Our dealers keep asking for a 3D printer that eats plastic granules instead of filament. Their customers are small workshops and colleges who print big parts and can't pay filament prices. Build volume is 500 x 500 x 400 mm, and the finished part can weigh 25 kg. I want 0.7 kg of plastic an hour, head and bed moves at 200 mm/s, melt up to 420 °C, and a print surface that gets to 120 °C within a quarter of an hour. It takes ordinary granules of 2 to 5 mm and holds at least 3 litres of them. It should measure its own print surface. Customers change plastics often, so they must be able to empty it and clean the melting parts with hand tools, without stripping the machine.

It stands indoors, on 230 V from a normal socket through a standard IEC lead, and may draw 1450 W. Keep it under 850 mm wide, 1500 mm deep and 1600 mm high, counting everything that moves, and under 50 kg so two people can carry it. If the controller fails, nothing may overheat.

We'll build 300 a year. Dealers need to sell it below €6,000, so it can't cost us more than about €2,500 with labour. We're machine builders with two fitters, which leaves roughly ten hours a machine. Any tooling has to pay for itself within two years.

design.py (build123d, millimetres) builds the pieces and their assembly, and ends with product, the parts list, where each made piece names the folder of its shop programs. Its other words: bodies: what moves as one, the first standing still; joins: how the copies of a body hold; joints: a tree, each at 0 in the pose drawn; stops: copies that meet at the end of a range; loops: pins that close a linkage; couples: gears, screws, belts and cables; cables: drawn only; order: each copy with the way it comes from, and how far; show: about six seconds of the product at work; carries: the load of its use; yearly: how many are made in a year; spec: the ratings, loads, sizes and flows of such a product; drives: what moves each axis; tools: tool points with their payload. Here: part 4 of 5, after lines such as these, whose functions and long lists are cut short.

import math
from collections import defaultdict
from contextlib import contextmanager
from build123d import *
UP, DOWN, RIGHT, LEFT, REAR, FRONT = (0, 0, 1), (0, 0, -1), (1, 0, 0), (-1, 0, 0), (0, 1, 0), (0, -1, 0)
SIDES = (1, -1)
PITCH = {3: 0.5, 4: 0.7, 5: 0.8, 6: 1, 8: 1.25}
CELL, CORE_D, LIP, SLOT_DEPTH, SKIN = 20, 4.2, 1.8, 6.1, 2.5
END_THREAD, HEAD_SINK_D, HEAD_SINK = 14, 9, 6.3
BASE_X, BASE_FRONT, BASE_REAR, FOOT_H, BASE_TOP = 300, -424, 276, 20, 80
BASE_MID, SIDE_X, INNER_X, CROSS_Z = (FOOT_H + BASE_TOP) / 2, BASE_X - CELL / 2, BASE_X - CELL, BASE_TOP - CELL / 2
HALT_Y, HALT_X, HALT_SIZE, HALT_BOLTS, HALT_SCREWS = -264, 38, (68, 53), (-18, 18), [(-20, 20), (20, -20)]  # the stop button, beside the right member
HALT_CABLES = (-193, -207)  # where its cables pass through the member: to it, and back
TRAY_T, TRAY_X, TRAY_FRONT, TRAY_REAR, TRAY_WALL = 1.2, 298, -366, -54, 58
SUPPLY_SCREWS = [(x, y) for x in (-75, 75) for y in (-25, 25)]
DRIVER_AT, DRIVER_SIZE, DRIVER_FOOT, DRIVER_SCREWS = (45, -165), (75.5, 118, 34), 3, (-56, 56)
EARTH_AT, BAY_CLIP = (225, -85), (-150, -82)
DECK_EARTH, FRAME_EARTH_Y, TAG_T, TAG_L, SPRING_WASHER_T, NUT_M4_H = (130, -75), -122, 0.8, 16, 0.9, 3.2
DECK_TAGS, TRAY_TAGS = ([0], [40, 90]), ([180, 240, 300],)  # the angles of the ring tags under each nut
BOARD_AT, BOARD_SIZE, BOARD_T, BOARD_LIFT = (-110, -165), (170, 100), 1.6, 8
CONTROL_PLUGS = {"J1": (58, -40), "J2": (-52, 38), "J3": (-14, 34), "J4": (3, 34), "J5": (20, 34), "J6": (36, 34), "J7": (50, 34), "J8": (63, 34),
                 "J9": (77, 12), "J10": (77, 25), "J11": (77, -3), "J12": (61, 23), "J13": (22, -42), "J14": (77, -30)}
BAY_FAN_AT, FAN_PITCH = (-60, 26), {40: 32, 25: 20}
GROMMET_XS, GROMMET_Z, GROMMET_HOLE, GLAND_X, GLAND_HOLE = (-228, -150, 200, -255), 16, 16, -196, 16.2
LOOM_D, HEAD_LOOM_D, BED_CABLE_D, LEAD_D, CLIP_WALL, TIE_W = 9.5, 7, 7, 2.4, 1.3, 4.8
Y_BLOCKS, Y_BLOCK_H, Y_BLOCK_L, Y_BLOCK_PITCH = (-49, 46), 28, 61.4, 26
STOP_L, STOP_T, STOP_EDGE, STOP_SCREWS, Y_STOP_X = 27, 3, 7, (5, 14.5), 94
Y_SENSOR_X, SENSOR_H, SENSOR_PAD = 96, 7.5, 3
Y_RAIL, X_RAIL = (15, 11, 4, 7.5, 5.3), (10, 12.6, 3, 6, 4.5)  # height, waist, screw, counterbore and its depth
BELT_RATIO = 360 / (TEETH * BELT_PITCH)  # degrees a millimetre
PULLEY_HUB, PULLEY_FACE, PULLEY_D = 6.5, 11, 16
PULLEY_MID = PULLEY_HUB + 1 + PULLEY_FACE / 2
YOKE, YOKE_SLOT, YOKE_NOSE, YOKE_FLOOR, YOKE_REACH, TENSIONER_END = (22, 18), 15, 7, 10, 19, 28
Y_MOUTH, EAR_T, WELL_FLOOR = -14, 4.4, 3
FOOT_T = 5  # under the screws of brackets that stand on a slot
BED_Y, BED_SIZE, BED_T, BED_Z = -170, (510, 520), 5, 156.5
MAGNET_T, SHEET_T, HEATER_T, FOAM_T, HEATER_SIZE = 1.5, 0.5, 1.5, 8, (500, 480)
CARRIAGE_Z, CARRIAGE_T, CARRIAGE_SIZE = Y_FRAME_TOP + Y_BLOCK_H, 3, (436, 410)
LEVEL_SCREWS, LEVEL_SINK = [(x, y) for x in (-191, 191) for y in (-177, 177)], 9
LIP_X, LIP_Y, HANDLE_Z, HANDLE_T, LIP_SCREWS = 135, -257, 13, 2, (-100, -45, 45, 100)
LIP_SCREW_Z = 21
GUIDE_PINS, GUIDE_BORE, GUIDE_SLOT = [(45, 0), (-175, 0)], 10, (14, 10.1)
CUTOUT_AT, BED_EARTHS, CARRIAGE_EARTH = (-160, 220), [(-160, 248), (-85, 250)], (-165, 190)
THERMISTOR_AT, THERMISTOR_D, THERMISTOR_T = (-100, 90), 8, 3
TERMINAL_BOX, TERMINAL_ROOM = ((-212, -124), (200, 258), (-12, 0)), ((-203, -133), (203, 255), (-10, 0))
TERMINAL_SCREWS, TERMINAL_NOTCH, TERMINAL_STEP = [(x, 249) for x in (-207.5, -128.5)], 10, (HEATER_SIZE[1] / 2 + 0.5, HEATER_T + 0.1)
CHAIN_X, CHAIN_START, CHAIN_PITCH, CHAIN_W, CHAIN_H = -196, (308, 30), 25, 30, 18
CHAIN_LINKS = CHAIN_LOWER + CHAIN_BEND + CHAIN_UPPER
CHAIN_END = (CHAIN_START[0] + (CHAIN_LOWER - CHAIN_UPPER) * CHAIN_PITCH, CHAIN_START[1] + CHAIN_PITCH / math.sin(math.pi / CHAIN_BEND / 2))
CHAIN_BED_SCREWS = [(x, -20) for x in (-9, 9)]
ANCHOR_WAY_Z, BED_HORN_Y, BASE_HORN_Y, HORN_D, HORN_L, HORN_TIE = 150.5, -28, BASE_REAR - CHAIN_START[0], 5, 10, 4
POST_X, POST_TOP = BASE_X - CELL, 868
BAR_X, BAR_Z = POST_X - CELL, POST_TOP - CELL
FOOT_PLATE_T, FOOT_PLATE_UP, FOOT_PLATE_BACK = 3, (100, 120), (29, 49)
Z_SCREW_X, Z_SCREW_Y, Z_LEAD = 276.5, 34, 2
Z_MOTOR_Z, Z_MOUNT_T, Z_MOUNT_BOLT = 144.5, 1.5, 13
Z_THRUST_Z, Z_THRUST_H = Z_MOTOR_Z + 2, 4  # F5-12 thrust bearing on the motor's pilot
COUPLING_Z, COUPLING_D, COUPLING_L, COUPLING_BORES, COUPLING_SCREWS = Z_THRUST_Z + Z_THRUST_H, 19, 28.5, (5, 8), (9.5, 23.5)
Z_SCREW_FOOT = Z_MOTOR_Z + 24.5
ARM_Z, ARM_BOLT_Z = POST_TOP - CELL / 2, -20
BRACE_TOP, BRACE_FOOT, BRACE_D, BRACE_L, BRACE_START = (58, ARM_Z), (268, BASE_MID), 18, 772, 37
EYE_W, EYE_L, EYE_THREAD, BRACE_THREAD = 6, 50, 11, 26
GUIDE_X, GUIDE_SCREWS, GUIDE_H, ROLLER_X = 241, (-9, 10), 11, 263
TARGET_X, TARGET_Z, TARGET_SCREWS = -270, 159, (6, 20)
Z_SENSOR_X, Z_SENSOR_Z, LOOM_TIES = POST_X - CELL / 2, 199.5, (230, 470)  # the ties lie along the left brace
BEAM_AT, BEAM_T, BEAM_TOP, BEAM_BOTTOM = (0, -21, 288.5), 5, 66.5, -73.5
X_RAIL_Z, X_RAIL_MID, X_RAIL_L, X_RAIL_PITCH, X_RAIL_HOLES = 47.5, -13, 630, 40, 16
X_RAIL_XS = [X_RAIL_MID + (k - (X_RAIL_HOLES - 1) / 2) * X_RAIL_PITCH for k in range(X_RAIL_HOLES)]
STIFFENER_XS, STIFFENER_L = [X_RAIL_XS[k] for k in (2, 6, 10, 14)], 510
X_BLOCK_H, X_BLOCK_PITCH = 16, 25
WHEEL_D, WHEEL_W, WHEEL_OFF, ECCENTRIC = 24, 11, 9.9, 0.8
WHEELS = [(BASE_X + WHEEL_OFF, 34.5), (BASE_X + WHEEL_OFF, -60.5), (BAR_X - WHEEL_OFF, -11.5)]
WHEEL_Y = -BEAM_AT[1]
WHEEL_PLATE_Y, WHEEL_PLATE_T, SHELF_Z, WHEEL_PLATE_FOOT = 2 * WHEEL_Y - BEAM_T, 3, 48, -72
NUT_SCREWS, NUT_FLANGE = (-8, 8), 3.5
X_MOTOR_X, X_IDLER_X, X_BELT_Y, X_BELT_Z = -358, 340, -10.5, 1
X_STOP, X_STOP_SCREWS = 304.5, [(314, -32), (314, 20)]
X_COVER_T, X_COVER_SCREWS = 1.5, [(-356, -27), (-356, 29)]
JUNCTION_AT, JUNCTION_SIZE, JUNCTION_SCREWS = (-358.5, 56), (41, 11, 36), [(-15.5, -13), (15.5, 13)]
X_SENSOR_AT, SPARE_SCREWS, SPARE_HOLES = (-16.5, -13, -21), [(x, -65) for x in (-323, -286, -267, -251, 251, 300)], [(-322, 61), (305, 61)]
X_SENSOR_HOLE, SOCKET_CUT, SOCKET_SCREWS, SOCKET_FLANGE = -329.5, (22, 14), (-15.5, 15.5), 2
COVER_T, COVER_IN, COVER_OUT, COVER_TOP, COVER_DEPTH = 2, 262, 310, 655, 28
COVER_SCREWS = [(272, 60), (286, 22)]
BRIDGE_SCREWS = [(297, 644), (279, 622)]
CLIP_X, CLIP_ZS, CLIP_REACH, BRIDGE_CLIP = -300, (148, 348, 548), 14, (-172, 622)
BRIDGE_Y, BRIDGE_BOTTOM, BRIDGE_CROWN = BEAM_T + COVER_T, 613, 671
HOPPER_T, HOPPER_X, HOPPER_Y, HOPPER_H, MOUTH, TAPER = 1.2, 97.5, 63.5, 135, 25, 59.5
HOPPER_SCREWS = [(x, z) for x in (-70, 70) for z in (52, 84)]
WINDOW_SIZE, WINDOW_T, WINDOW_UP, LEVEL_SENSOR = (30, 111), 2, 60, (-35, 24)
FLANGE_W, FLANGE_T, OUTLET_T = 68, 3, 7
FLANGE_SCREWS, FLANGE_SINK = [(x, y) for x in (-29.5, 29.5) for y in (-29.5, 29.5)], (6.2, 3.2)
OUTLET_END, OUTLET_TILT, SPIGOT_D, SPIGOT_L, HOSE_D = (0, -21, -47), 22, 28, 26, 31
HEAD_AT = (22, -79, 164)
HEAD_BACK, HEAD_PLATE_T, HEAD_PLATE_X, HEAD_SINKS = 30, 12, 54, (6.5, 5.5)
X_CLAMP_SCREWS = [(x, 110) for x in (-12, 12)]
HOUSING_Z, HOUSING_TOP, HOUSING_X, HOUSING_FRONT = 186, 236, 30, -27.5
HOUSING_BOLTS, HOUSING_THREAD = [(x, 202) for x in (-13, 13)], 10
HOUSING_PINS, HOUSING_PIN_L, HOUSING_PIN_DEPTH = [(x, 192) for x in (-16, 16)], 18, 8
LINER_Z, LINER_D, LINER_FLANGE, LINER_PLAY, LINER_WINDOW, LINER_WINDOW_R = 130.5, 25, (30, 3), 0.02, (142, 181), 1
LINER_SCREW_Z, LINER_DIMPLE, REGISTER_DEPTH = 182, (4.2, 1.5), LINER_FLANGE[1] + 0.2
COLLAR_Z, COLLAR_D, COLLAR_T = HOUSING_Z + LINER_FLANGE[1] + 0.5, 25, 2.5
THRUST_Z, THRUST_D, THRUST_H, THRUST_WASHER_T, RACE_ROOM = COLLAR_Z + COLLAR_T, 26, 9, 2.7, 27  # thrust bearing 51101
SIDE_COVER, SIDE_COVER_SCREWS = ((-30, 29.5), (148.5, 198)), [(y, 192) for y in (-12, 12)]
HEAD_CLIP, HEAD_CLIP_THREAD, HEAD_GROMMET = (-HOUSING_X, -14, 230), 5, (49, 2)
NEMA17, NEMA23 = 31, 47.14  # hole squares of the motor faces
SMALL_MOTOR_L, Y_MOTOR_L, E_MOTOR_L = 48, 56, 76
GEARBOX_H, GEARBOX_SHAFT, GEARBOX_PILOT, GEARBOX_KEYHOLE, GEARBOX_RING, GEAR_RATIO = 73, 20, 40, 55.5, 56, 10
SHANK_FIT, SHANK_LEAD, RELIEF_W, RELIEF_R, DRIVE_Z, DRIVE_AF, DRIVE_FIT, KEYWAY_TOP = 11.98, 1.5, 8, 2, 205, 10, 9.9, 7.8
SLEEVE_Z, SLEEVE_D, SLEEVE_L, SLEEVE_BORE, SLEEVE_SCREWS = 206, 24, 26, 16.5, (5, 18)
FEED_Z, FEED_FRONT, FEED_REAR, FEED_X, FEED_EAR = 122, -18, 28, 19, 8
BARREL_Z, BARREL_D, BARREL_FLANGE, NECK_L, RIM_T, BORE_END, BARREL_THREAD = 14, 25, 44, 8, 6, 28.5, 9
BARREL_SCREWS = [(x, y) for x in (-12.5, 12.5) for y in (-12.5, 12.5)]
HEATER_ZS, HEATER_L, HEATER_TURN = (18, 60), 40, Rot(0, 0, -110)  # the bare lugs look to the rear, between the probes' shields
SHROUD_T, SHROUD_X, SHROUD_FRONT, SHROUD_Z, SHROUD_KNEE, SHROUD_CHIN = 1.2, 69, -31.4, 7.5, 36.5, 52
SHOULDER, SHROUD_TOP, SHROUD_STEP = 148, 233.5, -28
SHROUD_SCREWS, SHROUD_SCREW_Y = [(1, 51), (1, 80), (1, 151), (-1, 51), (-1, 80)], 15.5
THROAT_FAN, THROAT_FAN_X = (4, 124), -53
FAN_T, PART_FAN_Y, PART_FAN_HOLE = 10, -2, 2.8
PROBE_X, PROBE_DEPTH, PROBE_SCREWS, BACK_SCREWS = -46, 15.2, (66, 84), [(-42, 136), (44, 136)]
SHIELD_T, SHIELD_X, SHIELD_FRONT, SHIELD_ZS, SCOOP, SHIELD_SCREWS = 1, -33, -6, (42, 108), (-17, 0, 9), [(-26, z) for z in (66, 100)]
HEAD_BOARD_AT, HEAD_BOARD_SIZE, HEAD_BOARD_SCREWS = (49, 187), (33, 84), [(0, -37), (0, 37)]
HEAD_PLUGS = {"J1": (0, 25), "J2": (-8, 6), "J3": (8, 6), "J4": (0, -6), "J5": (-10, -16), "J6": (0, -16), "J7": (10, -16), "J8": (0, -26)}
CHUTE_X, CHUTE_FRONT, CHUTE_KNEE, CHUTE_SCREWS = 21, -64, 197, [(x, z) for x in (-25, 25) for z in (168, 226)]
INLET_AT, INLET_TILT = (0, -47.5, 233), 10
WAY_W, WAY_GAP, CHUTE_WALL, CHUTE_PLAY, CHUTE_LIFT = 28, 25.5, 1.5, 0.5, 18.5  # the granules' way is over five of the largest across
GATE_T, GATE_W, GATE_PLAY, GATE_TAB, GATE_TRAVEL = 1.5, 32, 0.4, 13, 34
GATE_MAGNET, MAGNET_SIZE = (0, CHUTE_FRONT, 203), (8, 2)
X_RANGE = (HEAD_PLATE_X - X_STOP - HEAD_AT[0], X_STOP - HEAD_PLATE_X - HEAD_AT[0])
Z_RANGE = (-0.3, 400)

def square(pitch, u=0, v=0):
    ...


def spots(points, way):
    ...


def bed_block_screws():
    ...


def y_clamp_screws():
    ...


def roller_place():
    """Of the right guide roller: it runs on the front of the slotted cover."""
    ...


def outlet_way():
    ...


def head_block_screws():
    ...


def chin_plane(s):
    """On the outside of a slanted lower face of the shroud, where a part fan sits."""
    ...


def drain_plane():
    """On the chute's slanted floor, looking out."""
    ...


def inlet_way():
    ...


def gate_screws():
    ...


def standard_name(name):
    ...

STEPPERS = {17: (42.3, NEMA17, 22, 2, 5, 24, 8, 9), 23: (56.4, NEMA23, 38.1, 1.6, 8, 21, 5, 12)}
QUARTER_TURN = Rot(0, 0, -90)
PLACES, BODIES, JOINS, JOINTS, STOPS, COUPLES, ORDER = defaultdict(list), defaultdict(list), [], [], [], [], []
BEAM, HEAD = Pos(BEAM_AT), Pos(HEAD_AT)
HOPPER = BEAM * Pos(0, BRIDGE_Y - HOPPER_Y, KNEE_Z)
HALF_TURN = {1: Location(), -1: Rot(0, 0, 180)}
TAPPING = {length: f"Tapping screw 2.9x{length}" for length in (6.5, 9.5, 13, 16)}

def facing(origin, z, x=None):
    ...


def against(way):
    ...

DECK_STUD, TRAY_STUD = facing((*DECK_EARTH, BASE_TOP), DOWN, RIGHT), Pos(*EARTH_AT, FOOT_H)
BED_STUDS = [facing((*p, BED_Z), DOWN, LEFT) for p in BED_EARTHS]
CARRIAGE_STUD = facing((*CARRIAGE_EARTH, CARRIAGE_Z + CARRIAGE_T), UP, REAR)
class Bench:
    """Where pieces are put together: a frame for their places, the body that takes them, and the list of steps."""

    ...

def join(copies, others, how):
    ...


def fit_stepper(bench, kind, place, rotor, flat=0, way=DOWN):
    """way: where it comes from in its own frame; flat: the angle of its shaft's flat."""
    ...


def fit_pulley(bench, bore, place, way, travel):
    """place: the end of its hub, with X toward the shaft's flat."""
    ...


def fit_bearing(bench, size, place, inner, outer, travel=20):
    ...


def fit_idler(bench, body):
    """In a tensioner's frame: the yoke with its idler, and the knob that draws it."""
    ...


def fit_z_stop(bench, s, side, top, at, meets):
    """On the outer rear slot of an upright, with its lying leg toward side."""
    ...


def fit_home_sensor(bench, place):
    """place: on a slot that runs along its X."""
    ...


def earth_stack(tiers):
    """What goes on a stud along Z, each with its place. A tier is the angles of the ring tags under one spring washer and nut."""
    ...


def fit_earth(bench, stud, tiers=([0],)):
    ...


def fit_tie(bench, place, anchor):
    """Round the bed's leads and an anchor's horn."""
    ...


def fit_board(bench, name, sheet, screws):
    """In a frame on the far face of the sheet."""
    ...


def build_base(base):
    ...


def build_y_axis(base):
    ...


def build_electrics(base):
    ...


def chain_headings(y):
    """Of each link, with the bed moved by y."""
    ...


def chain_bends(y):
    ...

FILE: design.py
def build_bed(base):
    bed = base.at(Pos(0, BED_Y, 0), "bed")
    top, tail = CARRIAGE_Z + CARRIAGE_T, CHAIN_END[0] - BED_Y
    with bed.group("carriage", UP) as aside:
        aside.put("Bed carriage", Pos(0, 0, CARRIAGE_Z))
        aside.put("Handle", Pos(0, LIP_Y, CARRIAGE_Z + HANDLE_Z), FRONT)
        aside.screws("Button screw M4x10", [(x, LIP_Y - HANDLE_T, CARRIAGE_Z + LIP_SCREW_Z) for x in LIP_SCREWS], REAR)
        aside.nuts("Lock nut M4", [(x, LIP_Y + CARRIAGE_T, CARRIAGE_Z + LIP_SCREW_Z) for x in LIP_SCREWS], REAR)
        aside.screws("Button screw M4x10", [(*CARRIAGE_EARTH, CARRIAGE_Z)], UP)
        fit_earth(aside, CARRIAGE_STUD)
        anchor = aside.put("Bed anchor", Pos(CHAIN_X, tail, CHAIN_END[1]))
        fit_tie(aside, facing((CHAIN_X, tail + BED_HORN_Y - HORN_TIE, ANCHOR_WAY_Z - (LOOM_D + HORN_D) / 2), FRONT, RIGHT), anchor)
        aside.screws(TAPPING[13], [(CHAIN_X + x, tail + y, CARRIAGE_Z) for x, y in CHAIN_BED_SCREWS], UP)
    bed.screws("Cap screw M4x8", [(*p, top) for p in bed_block_screws()], DOWN)
    bed.screws(TAPPING[13], [(*p, top) for p in y_clamp_screws()], DOWN)
    bed.put("Bed spring", [Pos(*p, top) for p in LEVEL_SCREWS])
    with bed.at(Pos(0, 0, BED_Z)).group("heated plate", UP) as aside:
        plate = aside.put("Bed plate")
        aside.screws("Countersunk screw M4x50", [(*p, BED_T) for p in LEVEL_SCREWS], DOWN)
        aside.put("Nut M4", spots([(*p, 0) for p in LEVEL_SCREWS], DOWN), DOWN, 50)
        aside.put("Guide pin", [Pos(p) for p in GUIDE_PINS], DOWN)
        aside.screws("Countersunk screw M4x12", [(*p, BED_T) for p in GUIDE_PINS + BED_EARTHS], DOWN)
        for stud in BED_STUDS:
            fit_earth(aside, Pos(0, 0, -BED_Z) * stud)
        mat = [("Bed heater", Pos(0, 0, -HEATER_T)), ("Insulation", Pos(0, 0, -HEATER_T - FOAM_T)),
               ("Thermal cut-out", facing((*CUTOUT_AT, -HEATER_T), DOWN))]
        heater = aside.unit(mat, DOWN)[:1]
        aside.put("Terminal cover", way=DOWN)
        aside.screws("Cap screw M3x16", [(*p, TERMINAL_BOX[2][0]) for p in TERMINAL_SCREWS], UP)
        magnet = aside.put("Magnet sheet", Pos(0, 0, BED_T))
        sensor = aside.put("Bed thermistor", facing((*THERMISTOR_AT, 0), DOWN), DOWN, 15)
        join(heater + magnet + sensor, plate, "glue")
    for k, p in enumerate(LEVEL_SCREWS, 1):
        with bed.at(Pos(*p, CARRIAGE_Z)).group(f"levelling wheel {k}", DOWN, 20) as aside:
            wheel = aside.put("Levelling wheel")
            join(aside.nuts("Nut M4", [(0, 0, -8)], DOWN), wheel, "press")
    join(bed.put("Build sheet", Pos(0, 0, BED_Z + BED_T + MAGNET_T)), magnet, "magnet")

    pin, last = Vector(CHAIN_X, *CHAIN_START), "base"
    anchor = base.on_slot("Base anchor", Pos(pin), "Cap screw M4x10", [(CHAIN_X + s * 8, BASE_REAR, CROSS_Z) for s in SIDES], FRONT, RIGHT, FOOT_T)
    fit_tie(base, facing(pin + (0, BASE_HORN_Y - HORN_TIE, (LOOM_D + HORN_D) / 2), FRONT, LEFT), anchor)
    # The chain comes made up, and its end links are sprung onto the anchors; the links' own stops aren't drawn
    for k, (heading, bend) in enumerate(zip(chain_headings(0), chain_bends(0)), 1):
        base.put("Chain link", Pos(pin) * Rot(heading, 0, 0), None, body=f"link {k}", in_place="threaded")
        base.hinge(f"link {k}", pin, RIGHT, last, limp=True, range=[-3 - bend, 30 - bend])
        pin, last = pin + Vector(0, CHAIN_PITCH, 0).rotate(Axis.X, heading), f"link {k}"


def hand(s):
    return "right" if s > 0 else "left"


def handed(s, name):
    return name if s > 0 else f"Left {name[0].lower() if name[1].islower() else name[0]}{name[1:]}"


def build_uprights(base):
    motors = []
    for s in SIDES:
        inward, back = (-s, 0, 0), CELL / 2
        base.put(handed(s, "Upright"), Pos(s * POST_X, 0, BASE_TOP))
        base.screws("Cap screw M5x65", [(s * SIDE_X, 0, FOOT_H + HEAD_SINK)], UP)
        place = facing((s * (BASE_X + FOOT_PLATE_T / 2) - FOOT_PLATE_T / 2, 0, CROSS_Z), RIGHT, REAR)
        base.on_slot("Foot plate", place, "Button screw M5x8", [(s * BASE_X, 0, z) for z in FOOT_PLATE_UP], inward, UP, FOOT_PLATE_T)
        base.screws("Button screw M5x30", [(s * (BASE_X + FOOT_PLATE_T), y, CROSS_Z) for y in FOOT_PLATE_BACK], inward)
        base.nuts("Nut M5", base.washers(5, [(s * INNER_X, y, CROSS_Z) for y in FOOT_PLATE_BACK], inward), inward)

        axis, rotor = Pos(s * Z_SCREW_X, Z_SCREW_Y, 0), f"{hand(s)} Z rotor"
        seats = [(s * POST_X + a * CELL / 2, back, Z_MOTOR_Z + Z_MOUNT_BOLT) for a in SIDES]
        base.slot_nuts(4, seats, FRONT, UP)
        with base.at(axis * Pos(0, 0, Z_MOTOR_Z)).group(f"{hand(s)} Z motor", REAR) as aside:
            aside.put(handed(s, "Z motor mount"))
            motors.append(fit_stepper(aside, "Small motor", HALF_TURN[-1], rotor, -90))
            aside.screws("Cap screw M3x5", [(*p, Z_MOUNT_T) for p in square(NEMA17)], DOWN)
        base.screws("Button screw M4x6", [(x, y + Z_MOUNT_T, z) for x, y, z in seats], FRONT, 40)
        turning = base.at(axis, rotor)
        base.at(axis * Pos(0, 0, Z_THRUST_Z)).unit([("Z thrust washer", Location()), ("Z thrust race", Location(), rotor)], UP, 25)
        turning.put("Coupling", Pos(0, 0, COUPLING_Z), UP, 20)
        turning.screws("Set screw M4x5", [(0, 2 + 5, COUPLING_Z + COUPLING_SCREWS[0])], FRONT)
        fit_home_sensor(base, facing((s * Z_SENSOR_X, back, Z_SENSOR_Z), REAR, UP))
        fit_z_stop(base, s, -s, BEAM_AT[2] + WHEEL_PLATE_FOOT + Z_RANGE[0], Z_RANGE[0], handed(s, "Wheel plate-1"))
    base.put("Probe target", Pos(TARGET_X, -back, TARGET_Z), LEFT)
    base.screws(TAPPING[9.5], [(TARGET_X, -back - 4, TARGET_Z + z) for z in TARGET_SCREWS], REAR)
    return motors


def build_beam(beam):
    plate = beam.put("Beam plate")
    join(beam.put("Cable bush", facing((X_SENSOR_HOLE, BEAM_T, X_SENSOR_AT[2]), REAR), REAR, 10), plate, "press")
    beam.screws("Button screw M3x5", [(x, 0, z) for x, z in SPARE_SCREWS], REAR)  # they blank off fixing points for accessories
    for s in SIDES:
        z = s * X_RAIL_Z
        with beam.group(f"stiffener {hand(s)}", REAR) as aside:
            aside.put("Stiffener", Pos(0, BEAM_T + CELL / 2, z) * Rot(0, 90 - 90 * s, 0))
            aside.slot_nuts(3, [(x, BEAM_T, z) for x in STIFFENER_XS], REAR, RIGHT)
        beam.put("X rail", facing((X_RAIL_MID, 0, z), FRONT, RIGHT), FRONT)
        y = X_RAIL[-1] - X_RAIL[0]
        beam.screws("Cap screw M3x16", [(x, y, z) for x in STIFFENER_XS], REAR)
        beam.screws("Cap screw M3x10", [(x, y, z) for x in X_RAIL_XS if x not in STIFFENER_XS], REAR)
        beam.put("X block", facing((HEAD_AT[0], 0, z), FRONT, RIGHT), RIGHT, 340, "head")
    beam.slide("x", "head", (HEAD_AT[0], -X_BLOCK_H, 0), RIGHT, X_RANGE)

    for s in SIDES:
        axles = [(s * x, z) for x, z in WHEELS]
        beam.screws("Button screw M5x50", [(x, 0, z) for x, z in axles], REAR)
        beam.put("Wheel spacer", spots([(x, BEAM_T, z) for x, z in axles[:2]], REAR), REAR)
        beam.put("Eccentric", facing((axles[2][0], BEAM_T, axles[2][1]), REAR, LEFT), REAR)
        for k, (x, z) in enumerate(axles, 1):
            body, place = f"{hand(s)} wheel {k}", facing((x, WHEEL_Y, z), REAR)
            wheel, _ = beam.unit([("V wheel", place, body), ("V wheel core", place * Pos(0, 0, -WHEEL_W / 2))], REAR)
            beam.hinge(body, (x, WHEEL_Y, z), REAR)
            COUPLES.append({"follows": body, "drive": "z", "between": [wheel, handed(s, "Upright-1")], "friction": True})
        beam.put("Wheel spacer", spots([(x, WHEEL_Y + WHEEL_W / 2, z) for x, z in axles[:2]], REAR), REAR)
        beam.put("Eccentric", facing((axles[2][0], WHEEL_PLATE_Y, axles[2][1]), FRONT, RIGHT), REAR)
        beam.put(handed(s, "Wheel plate"), Pos(s * POST_X, WHEEL_PLATE_Y, 0), REAR)
        beam.nuts("Lock nut M5", beam.washers(5, [(x, WHEEL_PLATE_Y + WHEEL_PLATE_T, z) for x, z in axles], REAR), REAR)
        nut = beam.at(Pos(s * Z_SCREW_X, Z_SCREW_Y - BEAM_AT[1], SHELF_Z))
        nut.put("Lead nut", travel=15)
        nut.screws("Cap screw M3x8", [(x, 0, NUT_FLANGE) for x in NUT_SCREWS], DOWN)

    face = facing((X_MOTOR_X, BEAM_T, X_BELT_Z), FRONT, LEFT)
    with beam.group("X motor", REAR) as aside:
        motor = fit_stepper(aside, "Small motor", face, "X rotor")
        pulley = fit_pulley(aside.at(body="X rotor"), 5, facing((X_MOTOR_X, X_BELT_Y + PULLEY_MID, X_BELT_Z), FRONT, LEFT), FRONT, 25)
    beam.screws("Cap screw M3x8", [(x, 0, z) for x, z in square(NEMA17, X_MOTOR_X, X_BELT_Z)], REAR)
    with beam.at(Pos(-X_STOP, 0, 0)).group("left stop", FRONT) as aside:
        aside.put("X stop")
        sensor = aside.at(facing(X_SENSOR_AT, FRONT, RIGHT))
        sensor.put("Home sensor", way=RIGHT, travel=30)
        sensor.screws(TAPPING[16], [(0, 0, SENSOR_H)], DOWN)
    with beam.at(facing((X_IDLER_X, X_BELT_Y, X_BELT_Z), FRONT, RIGHT)).group("X tensioner", UP) as aside:
        aside.put("X tensioner")
        idler = fit_idler(aside, "X idler")
    beam.screws("Cap screw M4x8", [(s * x, -WELL_FLOOR, z) for s in SIDES for x, z in X_STOP_SCREWS], REAR)
    beam.at(BEAM.inverse() * HEAD).put("X clamp", way=FRONT, body="head")
    belt = beam.put("X belt", facing((X_MOTOR_X, X_BELT_Y, X_BELT_Z), FRONT, RIGHT), None, in_place="wound")
    COUPLES.append({"follows": "X rotor", "drive": "x", "ratio": BELT_RATIO, "between": [pulley, "X clamp-1"], "belt": belt[0]})
    COUPLES.append({"follows": "X idler", "drive": "X rotor", "between": [idler, pulley], "belt": belt[0]})
    beam.put("Pulley cover", Pos(X_MOTOR_X, 0, X_BELT_Z), FRONT, 80)
    beam.screws("Button screw M3x6", [(x, -X_COVER_T, z) for x, z in X_COVER_SCREWS], REAR)
    junction = beam.at(Pos(JUNCTION_AT[0], 0, JUNCTION_AT[1]))
    junction.put("Beam socket", facing((0, BEAM_T, 0), REAR, RIGHT), REAR, 20)
    junction.screws("Cap screw M3x6", [(x, BEAM_T + SOCKET_FLANGE, 0) for x in SOCKET_SCREWS], FRONT)
    junction.put("Junction box", way=FRONT)
    junction.screws(TAPPING[13], [(x, BEAM_T, z) for x, z in JUNCTION_SCREWS], FRONT)
    return motor


def left_brace(at):
    """A frame on its axis, so far from the lower eye, with Y to the rear."""
    foot, top = (Vector(-BASE_X - 1 - EYE_W / 2, *p) for p in (BRACE_FOOT, BRACE_TOP))
    return facing(foot, top - foot, RIGHT) * Pos(0, 0, at)


def close_portal(base):
    base.put("Top bar", Pos(0, 0, BAR_Z))
    for k, s in enumerate(SIDES, 1):
        inward, back, rotor = (-s, 0, 0), CELL / 2, f"{hand(s)} Z rotor"
        fit_z_stop(base, s, s, BEAM_AT[2] + SHELF_Z + NUT_FLANGE + Z_RANGE[1] + STOP_L, Z_RANGE[1], f"Lead nut-{k}")
        base.screws("Cap screw M5x45", [(s * (BASE_X - HEAD_SINK), 0, BAR_Z + a * CELL / 2) for a in SIDES], inward)
        axis = base.at(Pos(s * Z_SCREW_X, Z_SCREW_Y, 0))
        seats = [(s * POST_X + a * CELL / 2, back, ARM_Z + ARM_BOLT_Z) for a in SIDES]
        arm = base.on_slot(handed(s, "Brace arm"), Pos(s * Z_SCREW_X, Z_SCREW_Y, ARM_Z), "Button screw M5x10", seats, FRONT, UP, FOOT_T)
        # The bearing is pressed onto the screw on the bench. With the beam blocked up, the screw is run down through its nut; the blocks come out,
        # and the outer ring is pressed into the arm, which an anvil backs, until the screw stands in its coupling.
        with axis.group(f"{hand(s)} lead screw", UP, POST_TOP - Z_SCREW_FOOT + 5) as aside:
            screw = aside.put("Lead screw", Pos(0, 0, Z_SCREW_FOOT), body=rotor)
            rings = fit_bearing(aside, 688, Pos(0, 0, ARM_Z), rotor, "base")
        join(rings, screw + arm, "press")
        axis.at(body=rotor).screws("Set screw M4x5", [(0, 4 + 5, COUPLING_Z + COUPLING_SCREWS[1])], FRONT)
        COUPLES.append({"follows": rotor, "drive": "z", "ratio": -360 / Z_LEAD, "between": [screw[0], f"Lead nut-{k}"], "unit": True})

        foot, top = (Vector(s * (BASE_X + 1 + EYE_W / 2), *p) for p in (BRACE_FOOT, BRACE_TOP))
        rise, eyes = (top - foot).normalized(), (BRACE_FOOT, BRACE_TOP)
        base.slot_nuts(5, [(s * BASE_X, *BRACE_FOOT)], inward, REAR)
        base.put("Washer M5", spots([(s * BASE_X, *p) for p in eyes], against(inward)), against(inward), 10)
        with base.group(f"{hand(s)} brace", against(inward)) as aside:
            brace = aside.put("Brace", facing(foot + rise * BRACE_START, rise, RIGHT))
            aside.put("Eye bolt", facing(foot, rise, RIGHT), -rise, 30)
            with aside.group(f"{hand(s)} top eye", rise, 30) as eye:
                eye.put("Eye bolt", facing(top, -rise, RIGHT))
                eye.put("Nut M5", facing(foot + rise * (BRACE_START + BRACE_L), rise, Vector(RIGHT).cross(rise)), -rise, 30)
        for screw, p in zip(("Cap screw M5x12", "Cap screw M5x16"), eyes):
            base.screws(screw, [(s * (BASE_X + 1 + EYE_W), *p)], inward)
    join(base.put("Cable tie", [left_brace(at) for at in LOOM_TIES], None, in_place="tied"), brace, "tie")


def build_head(head):
    back, sheet = HEAD_BACK + HEAD_PLATE_T, HEAD_BACK - SHROUD_T
    with head.group("head carriage", FRONT) as aside:
        carriage = aside.put("Head carriage")
        join(aside.put("Housing pin", spots([(x, back, z) for x, z in HOUSING_PINS], FRONT), FRONT, 20), carriage, "press")
    head.screws("Cap screw M3x10", [(x, HEAD_BACK + HEAD_SINKS[1], z) for x, z in head_block_screws()], REAR)
    head.screws(TAPPING[16], [(x, HEAD_BACK + HEAD_SINKS[1], z) for x, z in X_CLAMP_SCREWS], REAR)
    with head.group("back plate", FRONT, 80) as aside:
        plate = aside.put("Back plate")
        fit_board(aside.at(facing((HEAD_BOARD_AT[0], HEAD_BACK, HEAD_BOARD_AT[1]), FRONT, RIGHT)), "Head board", plate, HEAD_BOARD_SCREWS)
        fan = aside.at(facing((THROAT_FAN_X, *THROAT_FAN), LEFT, UP))
        fan.put("Fan 40", travel=20)
        fan.screws(TAPPING[16], [(*p, FAN_T) for p in square(FAN_PITCH[40])], DOWN)
        join(aside.put("Grommet", Pos(*HEAD_GROMMET, SHROUD_TOP - 2), UP, 10), plate, "snap")
    head.screws("Button screw M3x6", [(x, sheet, z) for x, z in BACK_SCREWS], REAR)
    head.put("Heat shield", way=FRONT)
    head.put("Right heat shield", way=FRONT)
    head.screws("Button screw M3x8", [(s * x, sheet - SHIELD_T, z) for s in SIDES for x, z in SHIELD_SCREWS], REAR)
    head.put("Laser probe", [Pos(s * PROBE_X, sheet, 0) for s in SIDES], FRONT)
    head.screws("Cap screw M3x20", [(s * PROBE_X, sheet - PROBE_DEPTH, z) for s in SIDES for z in PROBE_SCREWS], REAR)

    # To clean the screw: hot, with the shroud and jacket off, slacken the sleeve's lower set screw, undo the barrel's flange, and draw both downward.
    with head.group("extruder", FRONT, 80) as aside:
        turning = aside.at(body="screw")
        aside.put("Feed block")
        aside.put("Liner", travel=65)
        aside.screws("Set screw M4x16", [(0, LINER_D / 2 - LINER_DIMPLE[1] + 16, LINER_SCREW_Z)], FRONT)
        barrel = aside.put("Barrel", way=DOWN)
        aside.screws("Cap screw M4x14", [(x, y, FEED_Z - RIM_T) for x, y in BARREL_SCREWS], UP)
        turning.put("Screw", travel=170)
        turning.put("Thrust collar", Pos(0, 0, COLLAR_Z), travel=40)
        aside.unit([("Thrust race", Pos(0, 0, THRUST_Z), "screw"), ("Thrust washer", Pos(0, 0, THRUST_Z + THRUST_H - THRUST_WASHER_T))], UP, 40)
        aside.put("Drive housing")
        clip = aside.at(facing(HEAD_CLIP, LEFT, UP))
        clip.put("Small cable clip")
        clip.screws("Button screw M3x6", [(0, 0, 2 * CLIP_WALL)], DOWN)
        turning.put("Drive sleeve", facing((0, 0, SLEEVE_Z), UP, FRONT), UP, 40)
        place = Pos(0, 0, HOUSING_TOP)
        parts = [("Gearbox case", place), ("Gearbox ring", place * Pos(0, 0, 15)), ("Gearbox output", place, "screw"), ("Gearbox input", place, "E rotor")]
        *_, output, sun = aside.unit(parts, UP, 30)
        aside.screws("Cap screw M4x65", [(x, y, HOUSING_Z - FEED_EAR) for x, y in square(NEMA23)], UP)
        turning.screws("Set screw M4x5", [(-d / 2 - 5, 0, SLEEVE_Z + z) for d, z in zip((DRIVE_FIT, SHANK_FIT), SLEEVE_SCREWS)], RIGHT)
        aside.put("Side cover", way=LEFT, travel=20)
        aside.screws("Button screw M3x5", [(-HOUSING_X - SHROUD_T, *p) for p in SIDE_COVER_SCREWS], RIGHT)
        face = facing((0, 0, HOUSING_TOP + GEARBOX_H), DOWN, RIGHT)
        motor = fit_stepper(aside, "Extruder motor", face, "E rotor", 90)
        aside.at(body="E rotor").screws("Set screw M4x5", [(0, -3.5 - 5, HOUSING_TOP + GEARBOX_KEYHOLE)], REAR, 30)
        aside.at(face).screws("Cap screw M4x12", [(x, y, -STEPPERS[23][6]) for x, y in square(NEMA23)], UP, E_MOTOR_L)
        hot = aside.at(HEATER_TURN)
        for z in HEATER_ZS[::-1]:
            heater = hot.put("Band heater", Pos(0, 0, z), DOWN, 80)
            hot.screws("Cap screw M3x8", [(-19, -4.5, z + HEATER_L / 2)], REAR)
            join(heater, barrel, "clamp")
        # The jacket is wrapped round the heaters and laced with wire
        join(hot.put("Jacket", Pos(0, 0, HEATER_ZS[0]), DOWN, 80), heater, "clamp")
        aside.put("Nozzle", way=DOWN, travel=20)
    head.screws("Cap screw M5x20", [(x, back, z) for x, z in HOUSING_BOLTS], FRONT)
    head.hinge("screw", (0, 0, HOUSING_Z), UP)
    COUPLES.append({"follows": "E rotor", "drive": "screw", "ratio": -GEAR_RATIO, "between": [sun, output], "unit": True})

    with head.group("shroud", FRONT, 80) as aside:
        aside.put("Shroud")
        for s in SIDES:
            chin = aside.at(chin_plane(s).location)
            chin.put("Fan 25", Pos(0, 0, -SHROUD_T - FAN_T), DOWN, 15)
            aside.put("Fan duct", Pos(0, PART_FAN_Y, 0) * HALF_TURN[s], REAR)
            chin.screws("Tapping screw 2.2x16", [(*p, 0) for p in square(FAN_PITCH[25])], DOWN)
        with aside.group("chute", None, path=[aside.move((0, 0, CHUTE_LIFT)), aside.move((0, -40, 0))]) as feed:
            chute, drain = feed.put("Chute"), feed.at(drain_plane().location)
            join(feed.put("Gate magnet", facing(GATE_MAGNET, REAR), FRONT, 10), chute, "glue")
            with drain.at(body="gate").group("gate", REAR, 50) as blade:
                gate = blade.put("Gate")
                join(blade.put("Clinch stud M3x6", Pos(0, 0, GATE_PLAY), DOWN, 8), gate, "press")
                blade.put("Gate grip", Pos(0, 0, GATE_PLAY + GATE_T), UP, 10)
            stops = drain.screws("Tapping screw 2.2x9.5", gate_screws(), DOWN)
        aside.screws(TAPPING[6.5], [(x, SHROUD_FRONT - 2.5, z) for x, z in CHUTE_SCREWS], REAR)
    drain.slide("gate", "gate", (0, 0, 0), REAR, (0, GATE_TRAVEL), holds_by="hand")
    STOPS.extend({"joint": "gate", "at": at, "between": gate + other} for at, other in ((0, chute), (GATE_TRAVEL, stops[:1])))
    for s in SIDES:
        head.screws(TAPPING[6.5], [(s * SHROUD_X, SHROUD_SCREW_Y, z) for a, z in SHROUD_SCREWS if a == s], (-s, 0, 0))
    return motor


def build_hopper(base):
    beam, hopper = base.at(BEAM, "beam"), base.at(HOPPER, "beam")
    for s in SIDES:
        with beam.at(Pos(0, BEAM_T, 0)).group(f"{hand(s)} cover", UP, 600) as aside:
            cover = aside.put(f"{hand(s).title()} cover")
            aside.clinch_nuts(4, cover, [(s * x, COVER_T, z) for x, z in COVER_SCREWS], REAR)
            if s < 0:
                aside.clinch_nuts(3, cover, [(CLIP_X, COVER_T, z) for z in CLIP_ZS], REAR)
        beam.screws("Button screw M4x10", [(s * x, 0, z) for x, z in COVER_SCREWS], REAR)
        seats = [(s * (GUIDE_X + x), 0, POST_TOP) for x in GUIDE_SCREWS]
        base.on_slot(handed(s, "Guide"), Pos(s * GUIDE_X, 0, POST_TOP), "Button screw M4x16", seats, DOWN, RIGHT, GUIDE_H)
        roller = base.at(facing((s * ROLLER_X, *tuple(roller_place())[1:]), (s, 0, 0)))
        _, outer = fit_bearing(roller, 623, Location(), "base", f"{hand(s)} roller")
        roller.screws(TAPPING[13], [(0, 0, 4)], DOWN)
        roller.hinge(f"{hand(s)} roller", (0, 0, 2), UP)
        COUPLES.append({"follows": f"{hand(s)} roller", "drive": "z", "between": [outer, f"{hand(s).title()} cover-1"], "friction": True})
    with beam.at(Pos(0, BRIDGE_Y, 0)).group("bridge", REAR) as aside:
        bridge = aside.put("Bridge", Pos(0, 0, BRIDGE_BOTTOM))
        aside.clinch_nuts(4, bridge, [(s * x, COVER_T, z) for s in SIDES for x, z in BRIDGE_SCREWS], REAR)
        aside.clinch_nuts(3, bridge, [(BRIDGE_CLIP[0], COVER_T, BRIDGE_CLIP[1])], REAR)
    beam.screws("Button screw M4x6", [(s * x, BEAM_T, z) for s in SIDES for x, z in BRIDGE_SCREWS], REAR)
    for place in [*[facing((CLIP_X, BEAM_T, z), FRONT, RIGHT) for z in CLIP_ZS], facing((BRIDGE_CLIP[0], BRIDGE_Y, BRIDGE_CLIP[1]), FRONT, UP)]:
        beam.put("Cable clip", place, FRONT)
        beam.at(place).screws("Button screw M3x6", [(0, 0, 2 * CLIP_WALL)], DOWN)

    mouth, wall = -TAPER - FLANGE_T, HOPPER_Y - HOPPER_T
    with hopper.group("hopper", FRONT, 80) as aside:
        front = aside.put("Hopper front")
        rear = aside.put("Hopper back", way=REAR)
        rim = aside.put("Hopper flange", Pos(0, 0, mouth), DOWN)
        # The funnel's corners between the flaps of one sheet are welded shut too
        join(rear + rim + rim, front + front + rear, "weld")
        join(aside.put("Window", facing((0, WINDOW_T - wall, WINDOW_UP), FRONT, RIGHT), REAR, 20), front, "glue")
        aside.put("Outlet", Pos(0, 0, mouth), DOWN)
        for s in SIDES:
            aside.put("Nut M3", [Pos(x, y, -TAPER) for x, y in FLANGE_SCREWS if s * y > 0], (0, s, 0), 12)
        aside.screws("Cap screw M3x10", [(*p, mouth - OUTLET_T + FLANGE_SINK[1]) for p in FLANGE_SCREWS], UP)
        aside.put("Level sensor", facing((LEVEL_SENSOR[0], HOPPER_Y, LEVEL_SENSOR[1]), REAR), REAR, 20)
        aside.put("Thin nut M12x1", facing((LEVEL_SENSOR[0], wall, LEVEL_SENSOR[1]), FRONT), FRONT, 20)
    hopper.screws("Button screw M4x10", [(x, HOPPER_Y + COVER_T, z) for x, z in HOPPER_SCREWS], FRONT)
    hopper.nuts("Lock nut M4", [(x, wall, z) for x, z in HOPPER_SCREWS], FRONT)
    join(hopper.put("Lid", Pos(0, 0, HOPPER_H)), front, "rests")


def build(base):
    """Fills the lists above, and gives the fixed and the turning part of each motor."""
    BODIES["base"] = []
    build_base(base)
    y_motor = build_y_axis(base)
    build_electrics(base)
    build_bed(base)
    z_motors = build_uprights(base)
    base.slide("z", "beam", (0, 0, BEAM_AT[2]), UP, Z_RANGE)
    with base.at(BEAM, "beam").group("beam", UP, POST_TOP - BASE_TOP) as beam:
        x_motor = build_beam(beam)
    close_portal(base)
    e_motor = build_head(base.at(HEAD, "head"))
    build_hopper(base)
    return x_motor, y_motor, z_motors, e_motor


MACHINE = Bench(QUARTER_TURN, "base", ORDER)
X_MOTOR, Y_MOTOR, Z_MOTORS, E_MOTOR = build(MACHINE)


# The product

def made(material, finish, *names, **words):
    return {name: {"folder": name.lower().replace(" ", "_"), "material": material, "finish": finish, **words} for name in names}


def bought(what, material, finish, grams, **words):
    return {"bought": what, "material": material, "finish": finish, "grams": grams, **words}


def thread(d, start, end, male=False, pitch=None):
    return {"male": male, "d": d, "pitch": pitch or PITCH[d], "from": list(start), "to": list(end)}


def tapped_holes(d, points, top, bottom):
    return [thread(d, (x, y, top), (x, y, bottom)) for x, y in points]


def stepper(kind, what, caps, stator, rotor, **words):
    return {f"{kind} caps": bought(what, "die-cast aluminium", "aluminium", caps, **words),
            f"{kind} stator": bought(what, "laminated steel", BLACK_PAINT, stator),
            f"{kind} shaft": bought(what, "stainless steel 303", "ground steel", rotor)}


def show_step(y, seconds, **moves):
    links = {f"link {k}": round(a - b, 2) for k, (a, b) in enumerate(zip(chain_bends(y), chain_bends(0)), 1) if k not in (1, CHAIN_LINKS - 5)}
    return {"move": {"y": y, **links, **moves}, "seconds": seconds, "steady": True}


POWDER, ANODISED, GREY_PLASTIC, BLACK_PAINT, BLACK_PLASTIC = "#38393b paint", "#2a2b2d anodised aluminium", "#333436 plastic", "black paint", "#242526 plastic"
GEARBOX = f"planetary gearbox 60, {GEAR_RATIO}:1, for NEMA 23, 15 N m rated and 30 peak, keyed shaft 12"
Y_GUIDE, X_GUIDE = "profile rail and carriage 15, standard, 700 long, 11.4 kN", "profile rail and carriage miniature 15, long, 630 long, 6.37 kN"
LEAD_SCREW, V_WHEEL = "lead screw Tr8x2 with flange nut", "V wheel 24 on two ball bearings, bore 5"
IDLER = "idler pulley GT2, 20 teeth, 10 mm belt, on ball bearings, bore 5"
BRIGHT = ("Button screw M5", "M5x12", "M5x16", "Nut", "nut", "Washer")
THRUST, Z_THRUST = "axial ball bearing 51101, one way, 10.4 kN", "axial ball bearing F5-12M, 5 x 12 x 4, one way, 1 kN"
GLAND = f"nylon cable gland with locknut, thread M16 x 1.5, clamping a cable of {BED_CABLE_D} mm"
STOP_BUTTON = "stop button in a plastic case 68 x 68 x 53, latching, released by a twist, two poles, 10 A 250 V, with two cable entries"
HEATING_MAT = "self-adhesive silicone heating mat 500 x 480, 230 V 1000 W, with thermal cut-out at 140 C and foam back"

PIECES = {
    **made("aluminium 6063-T6", ANODISED, "Left member", "Right member", "Cross member", "Y beam", "Front tie", "Rear tie", "Upright", "Left upright",
           "Top bar", "Stiffener", "End stop"),
    **made("steel DC01", POWDER, "Deck", "Switch plate", "Tray", "Screen bracket", "Stop bracket", "Pad", "Y motor mount", "Handle", "Z motor mount",
           "Left Z motor mount", "Wheel plate", "Left wheel plate", "Pulley cover", "Right cover", "Left cover", "Bridge", "Hopper front",
           "Hopper back", "Hopper flange", "Lid", "Back plate", "Shroud", "Side cover", "Gate"),
    **made("steel DC01", "zinc steel", "Foot plate"),
    **made("aluminium 5052-H32", ANODISED, "Bed carriage", "Bed plate", "Beam plate"),
    **made("aluminium 6061-T6", ANODISED, "Bearing block", "Yoke", "Brace arm", "Left brace arm", "Brace", "Wheel spacer", "Head carriage",
           "Drive housing", "Gate grip"),
    **made("aluminium 5052-H32", "aluminium", "Heat shield", "Right heat shield"),
    **made("aluminium 6061-T6", "aluminium", "Coupling", "Feed block"),
    **made("ABS", GREY_PLASTIC, "Nose", "Screen case", "Screen back", "Y tensioner", "X tensioner"),
    **made("PA12", GREY_PLASTIC, "Y clamp", "X clamp", "Base anchor", "Bed anchor", "Guide", "Left guide", "Probe target", "X stop", "Junction box",
           "Outlet", "Chute", "Fan duct"),
    **made("rubber EPDM", "black rubber", "Foot"),
    **made("hardened shaft steel", "ground steel", "Cross shaft"),
    **made("spring steel", "#b9a582 paint", "Build sheet"),
    **made("spring steel", "bright steel", "Bed spring"),
    **made("PC", "#d9dcde plastic", "Window"),
    **made("alloy steel 42CrMo4", "ground steel", "Screw"),
    **made("stainless steel 420", "ground steel", "Barrel", "Liner", "Thrust collar"),
    **made("stainless steel 303", "stainless steel", "Guide pin"),
    **made("phenolic laminate", "#4a2c1a plastic", "Terminal cover"),
    **made("alloy steel 42CrMo4", "blackened steel", "Drive sleeve"),
    **made("PA6-GF30", GREY_PLASTIC, "Levelling wheel"),
    **made("tool steel O1", "blackened steel", "Nozzle"),
    **made("FR4", "green plastic", "Control board", "Head board"),
    **{name: {"bought": standard_name(name), "finish": "stainless steel" if any(word in name for word in BRIGHT) else "blackened steel"}
       for name in PLACES if standard_name(name)},
    **{f"Hammer nut M{m}": bought(f"hammer nut for profile 20, slot 6, M{m}, steel", "steel", "zinc steel", 1.2,
                                  threads=tapped_holes(m, [(0, 0)], 1.3, -3.1)) for m in (3, 4, 5)},

    **stepper("Small motor", "NEMA stepper motor 17, 42 x 48, D shaft 5, 0.55 N m, 2 A", 55, 310, 4, threads=tapped_holes(3, square(NEMA17), 0, -4.5)),
    **stepper("Y motor", "NEMA stepper motor 23, 56 x 56, D shaft 8, 1.2 N m, 2 A", 120, 570, 9),
    **stepper("Extruder motor", "NEMA stepper motor 23, 56 x 76, D shaft 8, 1.9 N m, 4 A", 120, 950, 9),
    "Gearbox case": bought(GEARBOX, "aluminium", "aluminium", 330,
                           threads=tapped_holes(4, square(NEMA23), 0, 9) + tapped_holes(4, square(NEMA23), GEARBOX_H, GEARBOX_H - 10)),
    "Gearbox ring": bought(GEARBOX, "steel", "blackened steel", 230),
    "Gearbox output": bought(GEARBOX, "steel", "ground steel", 190),
    "Gearbox input": bought(GEARBOX, "steel", "ground steel", 100, threads=[thread(4, (0, -10, GEARBOX_KEYHOLE), (0, -4, GEARBOX_KEYHOLE))]),
    "Y rail": bought(Y_GUIDE, "bearing steel", "ground steel", 1015),
    "Y block": bought(Y_GUIDE, "bearing steel", "ground steel", 180, threads=tapped_holes(4, square(Y_BLOCK_PITCH), Y_BLOCK_H, Y_BLOCK_H - 6)),
    "X rail": bought(X_GUIDE, "bearing steel", "ground steel", 668),
    "X block": bought(X_GUIDE, "bearing steel", "ground steel", 92, threads=tapped_holes(3, square(X_BLOCK_PITCH), X_BLOCK_H, X_BLOCK_H - 4.5)),
    **{f"Pulley {d}": bought(f"timing pulley GT2, 20 teeth, 10 mm belt, bore {d}", "aluminium", "aluminium", 6,
                             threads=[thread(3, (PULLEY_D / 2, 0, PULLEY_HUB / 2), (d / 2, 0, PULLEY_HUB / 2))]) for d in (5, 8)},
    "Idler": bought(IDLER, "aluminium", "aluminium", 5),
    "Idler core": bought(IDLER, "bearing steel", "ground steel", 2),
    "Idler pin": {"bought": f"ISO2338 5x{YOKE[0]}"},
    "Housing pin": {"bought": f"ISO2338 5x{HOUSING_PIN_L}"},
    "Knob": bought("knurled thumb screw M4 x 16, head 22", "PA6", BLACK_PLASTIC, 6, threads=[thread(4, (0, 0, 0), (0, 0, -16), True)]),
    **{name: bought(f"timing belt round-tooth 2 mm, 10 wide, {form}", "rubber", "black rubber", grams, flexible=True)
       for name, form, grams in (("X belt", "open, 1436 long", 18), ("Y belt", "open, 1356 long", 17), ("Drive belt", "endless, 300 long, 150 teeth", 4))},
    **{f"Bearing {size} {ring}": {"bought": f"BEARING {size}"} for size in (688, 623) for ring in ("inner", "outer")},
    "Shim": bought("shim ring 8 x 11 x 0.5", "steel", "bright steel", 0.2),
    "Thrust race": bought(THRUST, "bearing steel 100Cr6", "ground steel", 14),
    "Thrust washer": bought(THRUST, "bearing steel 100Cr6", "ground steel", 8),
    "Z thrust race": bought(Z_THRUST, "bearing steel 100Cr6", "ground steel", 1.2),
    "Z thrust washer": bought(Z_THRUST, "bearing steel 100Cr6", "ground steel", 0.8),
    "V wheel": bought(V_WHEEL, "acetal (POM)", BLACK_PLASTIC, 9),
    "V wheel core": bought(V_WHEEL, "bearing steel", "ground steel", 4),
    "Eccentric": bought("eccentric spacer for V wheels, hexagon 10, bore 5", "stainless steel 303", "stainless steel", 5),
    "Lead screw": bought(LEAD_SCREW, "stainless steel 304", "stainless steel", 230),
    "Lead nut": bought(LEAD_SCREW, "brass", "brass", 12),
    "Eye bolt": bought("eye bolt DIN 444, M5 x 50", "stainless steel 304", "stainless steel", 10, threads=[thread(5, (0, 0, 12), (0, 0, EYE_L), True)]),
    "Corner bracket": bought("corner bracket for profile 20", "die-cast aluminium", BLACK_PAINT, 9),
    "Chain link": bought("drag chain link 15 x 20, pitch 25", "PA6", BLACK_PLASTIC, 6),
    "Band heater": bought("band heater 25 x 40, 24 V 110 W, with Pt1000 sensor", "stainless steel 304", "stainless steel", 56,
                          threads=[thread(3, (-19, 1, HEATER_L / 2), (-19, 4.5, HEATER_L / 2))]),
    "Jacket": bought("insulating jacket for a 31 mm barrel, glass fibre, 550 C", "glass fibre", "#d8d4c8 plastic", 15),
    "Fan 40": bought("fan 40 x 10, 24 V 2 W", "PBT-GF30", BLACK_PLASTIC, 15),
    "Fan 25": bought("fan 25 x 10, 24 V 1 W", "PBT-GF30", BLACK_PLASTIC, 7),
    "Laser probe": bought("laser distance sensor, 24 V 1 W", "die-cast aluminium", BLACK_PAINT, 35),
    "Home sensor": bought("inductive proximity sensor 8 x 7.5, 24 V, 2.5 mm on all metals", "PBT-GF30", BLACK_PLASTIC, 6),
    "Sensor pad": bought("spacer 10 x 3.4 x 3", "aluminium", "aluminium", 0.6),
    "Level sensor": bought("capacitive proximity sensor M12, 24 V", "PBT-GF30", BLACK_PLASTIC, 12, threads=[thread(12, (0, 0, 0), (0, 0, -14), True, 1)]),
    **{name: bought(f"nylon P clip {d}", "PA6", BLACK_PLASTIC, 1.2) for name, d in (("Cable clip", LOOM_D), ("Small cable clip", HEAD_LOOM_D))},
    **{name: bought(f"cable tie {TIE_W} x 200, nylon, 220 N, cut flush", "PA6", BLACK_PLASTIC, 0.7, flexible=True)
       for name in ("Cable tie", "Short cable tie")},
    "Power supply": bought("enclosed power supply 100-240 V to 24 V, 450 W, with fan", "aluminium", "aluminium", 850,
                           threads=tapped_holes(4, SUPPLY_SCREWS, 0, 6)),
    "Bed relay": bought("solid-state relay 240 V 25 A, input 3-32 V", "PBT-GF30", BLACK_PLASTIC, 100),
    "Extruder driver": bought("stepper driver, 20-50 V, 5.6 A peak, step and direction inputs, 118 x 75.5 x 34", "aluminium", BLACK_PAINT, 280),
    "Cable gland": bought(GLAND, "PA6", BLACK_PLASTIC, 6.4, threads=[thread(16, (0, 0, 0), (0, 0, -7), True, 1.5)]),
    "Gland nut": bought(GLAND, "PA6", BLACK_PLASTIC, 1.3, threads=[thread(16, (0, 0, 0), (0, 0, 5), False, 1.5)]),
    "Spring washer": bought("spring lock washer M4, DIN 127 B, 4.1 x 7.6 x 0.9", "spring steel", "zinc steel", 0.2),
    "Earth tag": bought("ring terminal M4", "copper", "tin", 1),
    "Mains inlet": bought("IEC appliance inlet C14, 10 A, with fuse T 8 A, screwed, 4.8 mm tabs", "PA6", BLACK_PLASTIC, 18),
    "Mains switch": bought("rocker switch, two poles, 10 A 250 V", "PA6", "#c0281e plastic", 6),
    "Stop case": bought(STOP_BUTTON, "PC", "#e3b505 plastic", 90, threads=tapped_holes(4, HALT_SCREWS, 0, 6)),
    "Stop button": bought(STOP_BUTTON, "PA6", "#c0281e plastic", 40),
    "Cable bush": bought("cord grip bush 9 x 5", "rubber", "black rubber", 0.4),
    "Grommet": bought("rubber grommet 16 x 11.5", "rubber", "black rubber", 1.5),
    "Touch panel": bought("touch panel 4.3 inch with Linux host, USB and wireless, 5 V 5 W", "glass", "#101418 plastic", 110),
    "Bed heater": bought(HEATING_MAT, "silicone", "#b5482a plastic", 480),
    "Insulation": bought(HEATING_MAT, "foam", "black foam", 90),
    "Magnet sheet": bought("self-adhesive magnet sheet 1.5, high-temperature grade, 150 C", "bonded ferrite magnet", "#2c2c2c plastic", 1430),
    "Thermal cut-out": bought(HEATING_MAT, "bakelite", BLACK_PLASTIC, 5),
    "Bed thermistor": bought("NTC thermistor 100k, potted in an insulated stick-on pad 8 x 3, with sheathed lead", "silicone", BLACK_PLASTIC, 1),
    "Beam socket": bought("flange-mount socket and latching plug with cable hood, 28 ways, 5 A", "PA6", BLACK_PLASTIC, 12),
    "Gate magnet": {"bought": f"MAGNET {MAGNET_SIZE[0]}x{MAGNET_SIZE[1]}"},
}

#   Mains, the 220-240 V version, 6.3 A: inlet with its fuse drawer, two-pole switch and two-pole stop button,
#   each of which cuts everything; then the supply, and the bed's relay.
#   The leads from the frame to the tray have loops, so that the tray is wired and serviced while it lies beside the bay.
#   The bed's mains cable is a sheathed chain cable, held by a clip, a gland and a tie at each end of the chain; the mat's cut-out backs up the relay.
#   24 V 18.8 A, from the supply to J1 of the control board, and there through five fuses: band heaters 4.6 A each (F1, F2: 7.5 A), the board's
#   four drivers 3 A (F3: 5 A), extruder driver 3.5 A (F4: 7.5 A, J14), fans, sensors and converter 1 A (F5: 2 A).
#   5 V 1.5 A, from a step-down converter on the board: touch panel. 3.3 V 0.1 A, from a regulator: controller and sensor dividers.
#   X motor: driver A1, by the loom from J2. Y motor: A2, J3. Z motors: A3 and A4, J4 and J5, each with its own pulses. All are modules with external
#   MOSFETs, set over SPI to the motors' 2 A rms, and carry stick-on heat sinks; the sinks aren't drawn
#   Extruder motor: its own driver, set to 4 A rms, with 5 V pulses from J13; its cores join the loom, and leave it at the head for the motor's plug.
#   Home sensors: Y J6, left Z J7, right Z J12, X by the loom; each side of the beam homes by itself, which squares it.
#   Level sensor and laser probes: by the loom, with a core for each signal.
#   Bed thermistor J8, bed relay J9, bay fan J10, panel J11; these and J13 each have a plug of their own kind.
#   Band heaters (Q1, Q2) with their Pt1000, part fans (Q3) and throat fan: by the loom and the head board.
#   The Pt1000s return by a core of their own, from pin 6 of the head board's J1 to pin 6 of J2; all else on the beam and the head returns to pin 18.
#   The controller cuts a heater whose sensor doesn't follow it, and holds the screw still while the barrel is cold. Without the controller,
#   a comparator drops relay K1 in the heaters' feed at 390 C in the upper zone, 440 C in the lower, or an open sensor, until the mains is switched off.
#   Earth: from the inlet to the deck's stud, under a nut of its own; from there to the frame and to the tray's stud, and on to the supply, the bed
#   plate and its carriage. The coat is masked at each.

def cable(d, finish, *legs):
    """Each leg is a body and the points that it carries."""
    points = [(body, Vector(p)) for body, *run in legs for p in run]
    steps = [b - a for (_, a), (_, b) in zip(points, points[1:])]
    joined = [a == b for (a, _), (b, _) in zip(points, points[1:])]
    ways = [steps[0], *(u + v if a == b else u if a else v for u, v, a, b in zip(steps, steps[1:], joined, joined[1:])), steps[-1]]
    return {"d": d, "finish": finish, "through": [[body, MACHINE.point(p), MACHINE.way(way)] for (body, p), way in zip(points, ways)]}


def off_board(plug, rise=14):
    x, y = (a + b for a, b in zip(BOARD_AT, CONTROL_PLUGS[plug]))
    z = FOOT_H - TRAY_T + BOARD_LIFT + BOARD_T
    return [(x, y, z), (x, y, z + rise)]


def out_of_bay(grommet, x=0, z=0):
    return [(GROMMET_XS[grommet] + x, TRAY_REAR + y, FOOT_H + GROMMET_Z + z) for y in (-12, 12)]


def off_tag(stud, tiers=([0],), k=0):
    """Out of the barrel of a stud's ring tag."""
    tag = [place for name, place in earth_stack(tiers) if name == "Earth tag"][k]
    return [(stud * tag * Pos(TAG_L + out, 0, 2.5)).position for out in (0, 6)]


def off_driver(y):
    return [(DRIVER_AT[0] - DRIVER_SIZE[0] / 2 - 5, DRIVER_AT[1] + y, FOOT_H + z) for z in (26, 32)]


def on_bed(*points):
    return [Vector(p) + Vector(0, BED_Y, 0) for p in points]


def to_z_sensor(s):
    return [(s * x, y, z) for x, y, z in ((258, 60, 36), (270, 104, 76), (292, 80, 145), (291, 26, 173), (279, 17.5, 177), (Z_SENSOR_X, 16.7, 186),
                                          (Z_SENSOR_X, 16.7, Z_SENSOR_Z - 7))]


def on_head(*points):
    return ["head", *[Vector(HEAD_AT) + Vector(p) for p in points]]


def head_plug(plug, rise=12):
    x, z = (a + b for a, b in zip(HEAD_BOARD_AT, HEAD_PLUGS[plug]))
    y = HEAD_BACK - BOARD_LIFT - BOARD_T
    return [(x, y - rise, z), (x, y, z)]


def to_bed(x, start, end):
    """Through the drag chain, x from its middle, and past the tie on the bed's anchor."""
    pin, legs = Vector(CHAIN_X + x, *CHAIN_START), []
    tied = [pin + Vector(0, BASE_HORN_Y + y, 0) for y in (-30, 0)]
    for k, heading in enumerate(chain_headings(0), 1):
        legs.append([f"link {k}", pin + Vector(0, CHAIN_PITCH / 2, 0).rotate(Axis.X, heading)])
        pin += Vector(0, CHAIN_PITCH, 0).rotate(Axis.X, heading)
    return [["base", *start, *tied], *legs, ["bed", *[(pin.X, pin.Y + y, ANCHOR_WAY_Z) for y in (-14, -34)], *end]]


def up_the_cover(off, d):
    """From the junction box through the clips, so far off their middles."""
    x, y, z = CLIP_X + CLIP_REACH + off, BEAM_AT[1] + BEAM_T - CLIP_UP, BEAM_AT[2] + BRIDGE_CLIP[1] + CLIP_REACH - off
    return [*[(JUNCTION_AT[0] + off, BEAM_AT[1] - d / 2, h) for h in (352, 368)], (-322 + off, -24, 396 - off), (x, y, 426),
            *[(x, y, BEAM_AT[2] + h) for h in CLIP_ZS[1:]],
            (x, y, 875), (-235, y + COVER_T, z), (-165, y + COVER_T, z)]


def up_the_brace(*places):
    return [(left_brace(at) * Pos(0, (BRACE_D + LOOM_D) / 2, 0)).position for at in places]


def head_clip(y):
    return HEAD_CLIP[0] - HEAD_LOOM_D / 2 - CLIP_WALL, HEAD_CLIP[1] + y, HEAD_CLIP[2] + CLIP_REACH


CLIP_UP = LOOM_D / 2 + CLIP_WALL
LIVE, NEUTRAL, EARTH, SHEATH = "brown plastic", "blue plastic", "green plastic", "black rubber"
OUTLET_TIP = (HOPPER * Pos(0, 0, -TAPER - FLANGE_T) * Pos(OUTLET_END)).position
BED_CABLE_END = (100, BAY_CLIP[1] - CLIP_REACH, FOOT_H + BED_CABLE_D / 2 + CLIP_WALL)
INLET_TIP = Vector(HEAD_AT) + Vector(INLET_AT)
CABLES = [
    # The granule hose: spiral-reinforced polyurethane, 28 inside, of the light kind that bends on a radius of its own diameter.
    cable(HOSE_D, "#e4e4e4 plastic", ["beam", OUTLET_TIP, OUTLET_TIP + outlet_way() * 40, (1, -140, 686), (-1, -208, 650), (-5, -246, 622),
                                      (-6, -249, 594), (-1, -230, 572)],
          ["head", INLET_TIP + inlet_way() * 62, INLET_TIP]),
    # Mains
    cable(2.6, LIVE, ["base", (268, -91, 53), (257, -93, 52), (245, -118, 48), (255, -146, 46.5), (270, -151, 46.5), (281.5, -151, 46.5)]),
    cable(2.6, NEUTRAL, ["base", (268, -77, 53), (256, -78, 52), (239, -100, 54), (244, -140, 55), (270, -151, 53.5), (281.5, -151, 53.5)]),
    # From the switch to the stop button, and back into the bay
    cable(2.6, LIVE, ["base", (281.5, -159, 46.5), (271, -160, 46), (258, -168, 46), (255, -182, 47), (262, -192, 49), (270, -193, 50)]),
    cable(2.6, NEUTRAL, ["base", (281.5, -159, 53.5), (270, -160, 54), (254, -166, 54), (250, -182, 54), (259, -194, 52), (270, -193, 50)]),
    cable(5, SHEATH, ["base", *[(x, HALT_CABLES[0], BASE_MID) for x in (270, 277, 303)], (316, -193, 51), (334, -193, 64), (341, -194, 84),
                      (341, -210, 105), (341, -230, 110)]),
    cable(5, SHEATH, ["base", *[(x, HALT_CABLES[1], BASE_MID) for x in (270, 277, 303)], (314, -207, 51), (325, -203, 63), (328, -198, 82),
                      (328, -208, 102), (328, -230, 110)]),
    cable(2.6, LIVE, ["base", (270, -207, 50), (259, -211, 47), (256, -228, 41), (266, -310, 26), (240, -345, 25), (214, -310, 25), (212, -225, 27),
                      (196, -212, 36), (184, -244, 46), (165, -252, 40)]),
    cable(2.6, NEUTRAL, ["base", (270, -207, 50), (256, -213, 51), (251, -230, 45), (262, -310, 29), (240, -340, 28), (218, -310, 28), (216, -222, 30),
                         (198, -207, 40), (187, -252, 48), (165, -262, 40)]),
    cable(2.6, LIVE, ["base", (163, -249, 40), (165, -240, 58), (160, -180, 58), (152, -154, 43)]),
    cable(2.6, EARTH, ["base", (268, -84, 57), (256, -84, 60), (215, -72, 73), *off_tag(DECK_STUD, DECK_TAGS, 0)[::-1]]),
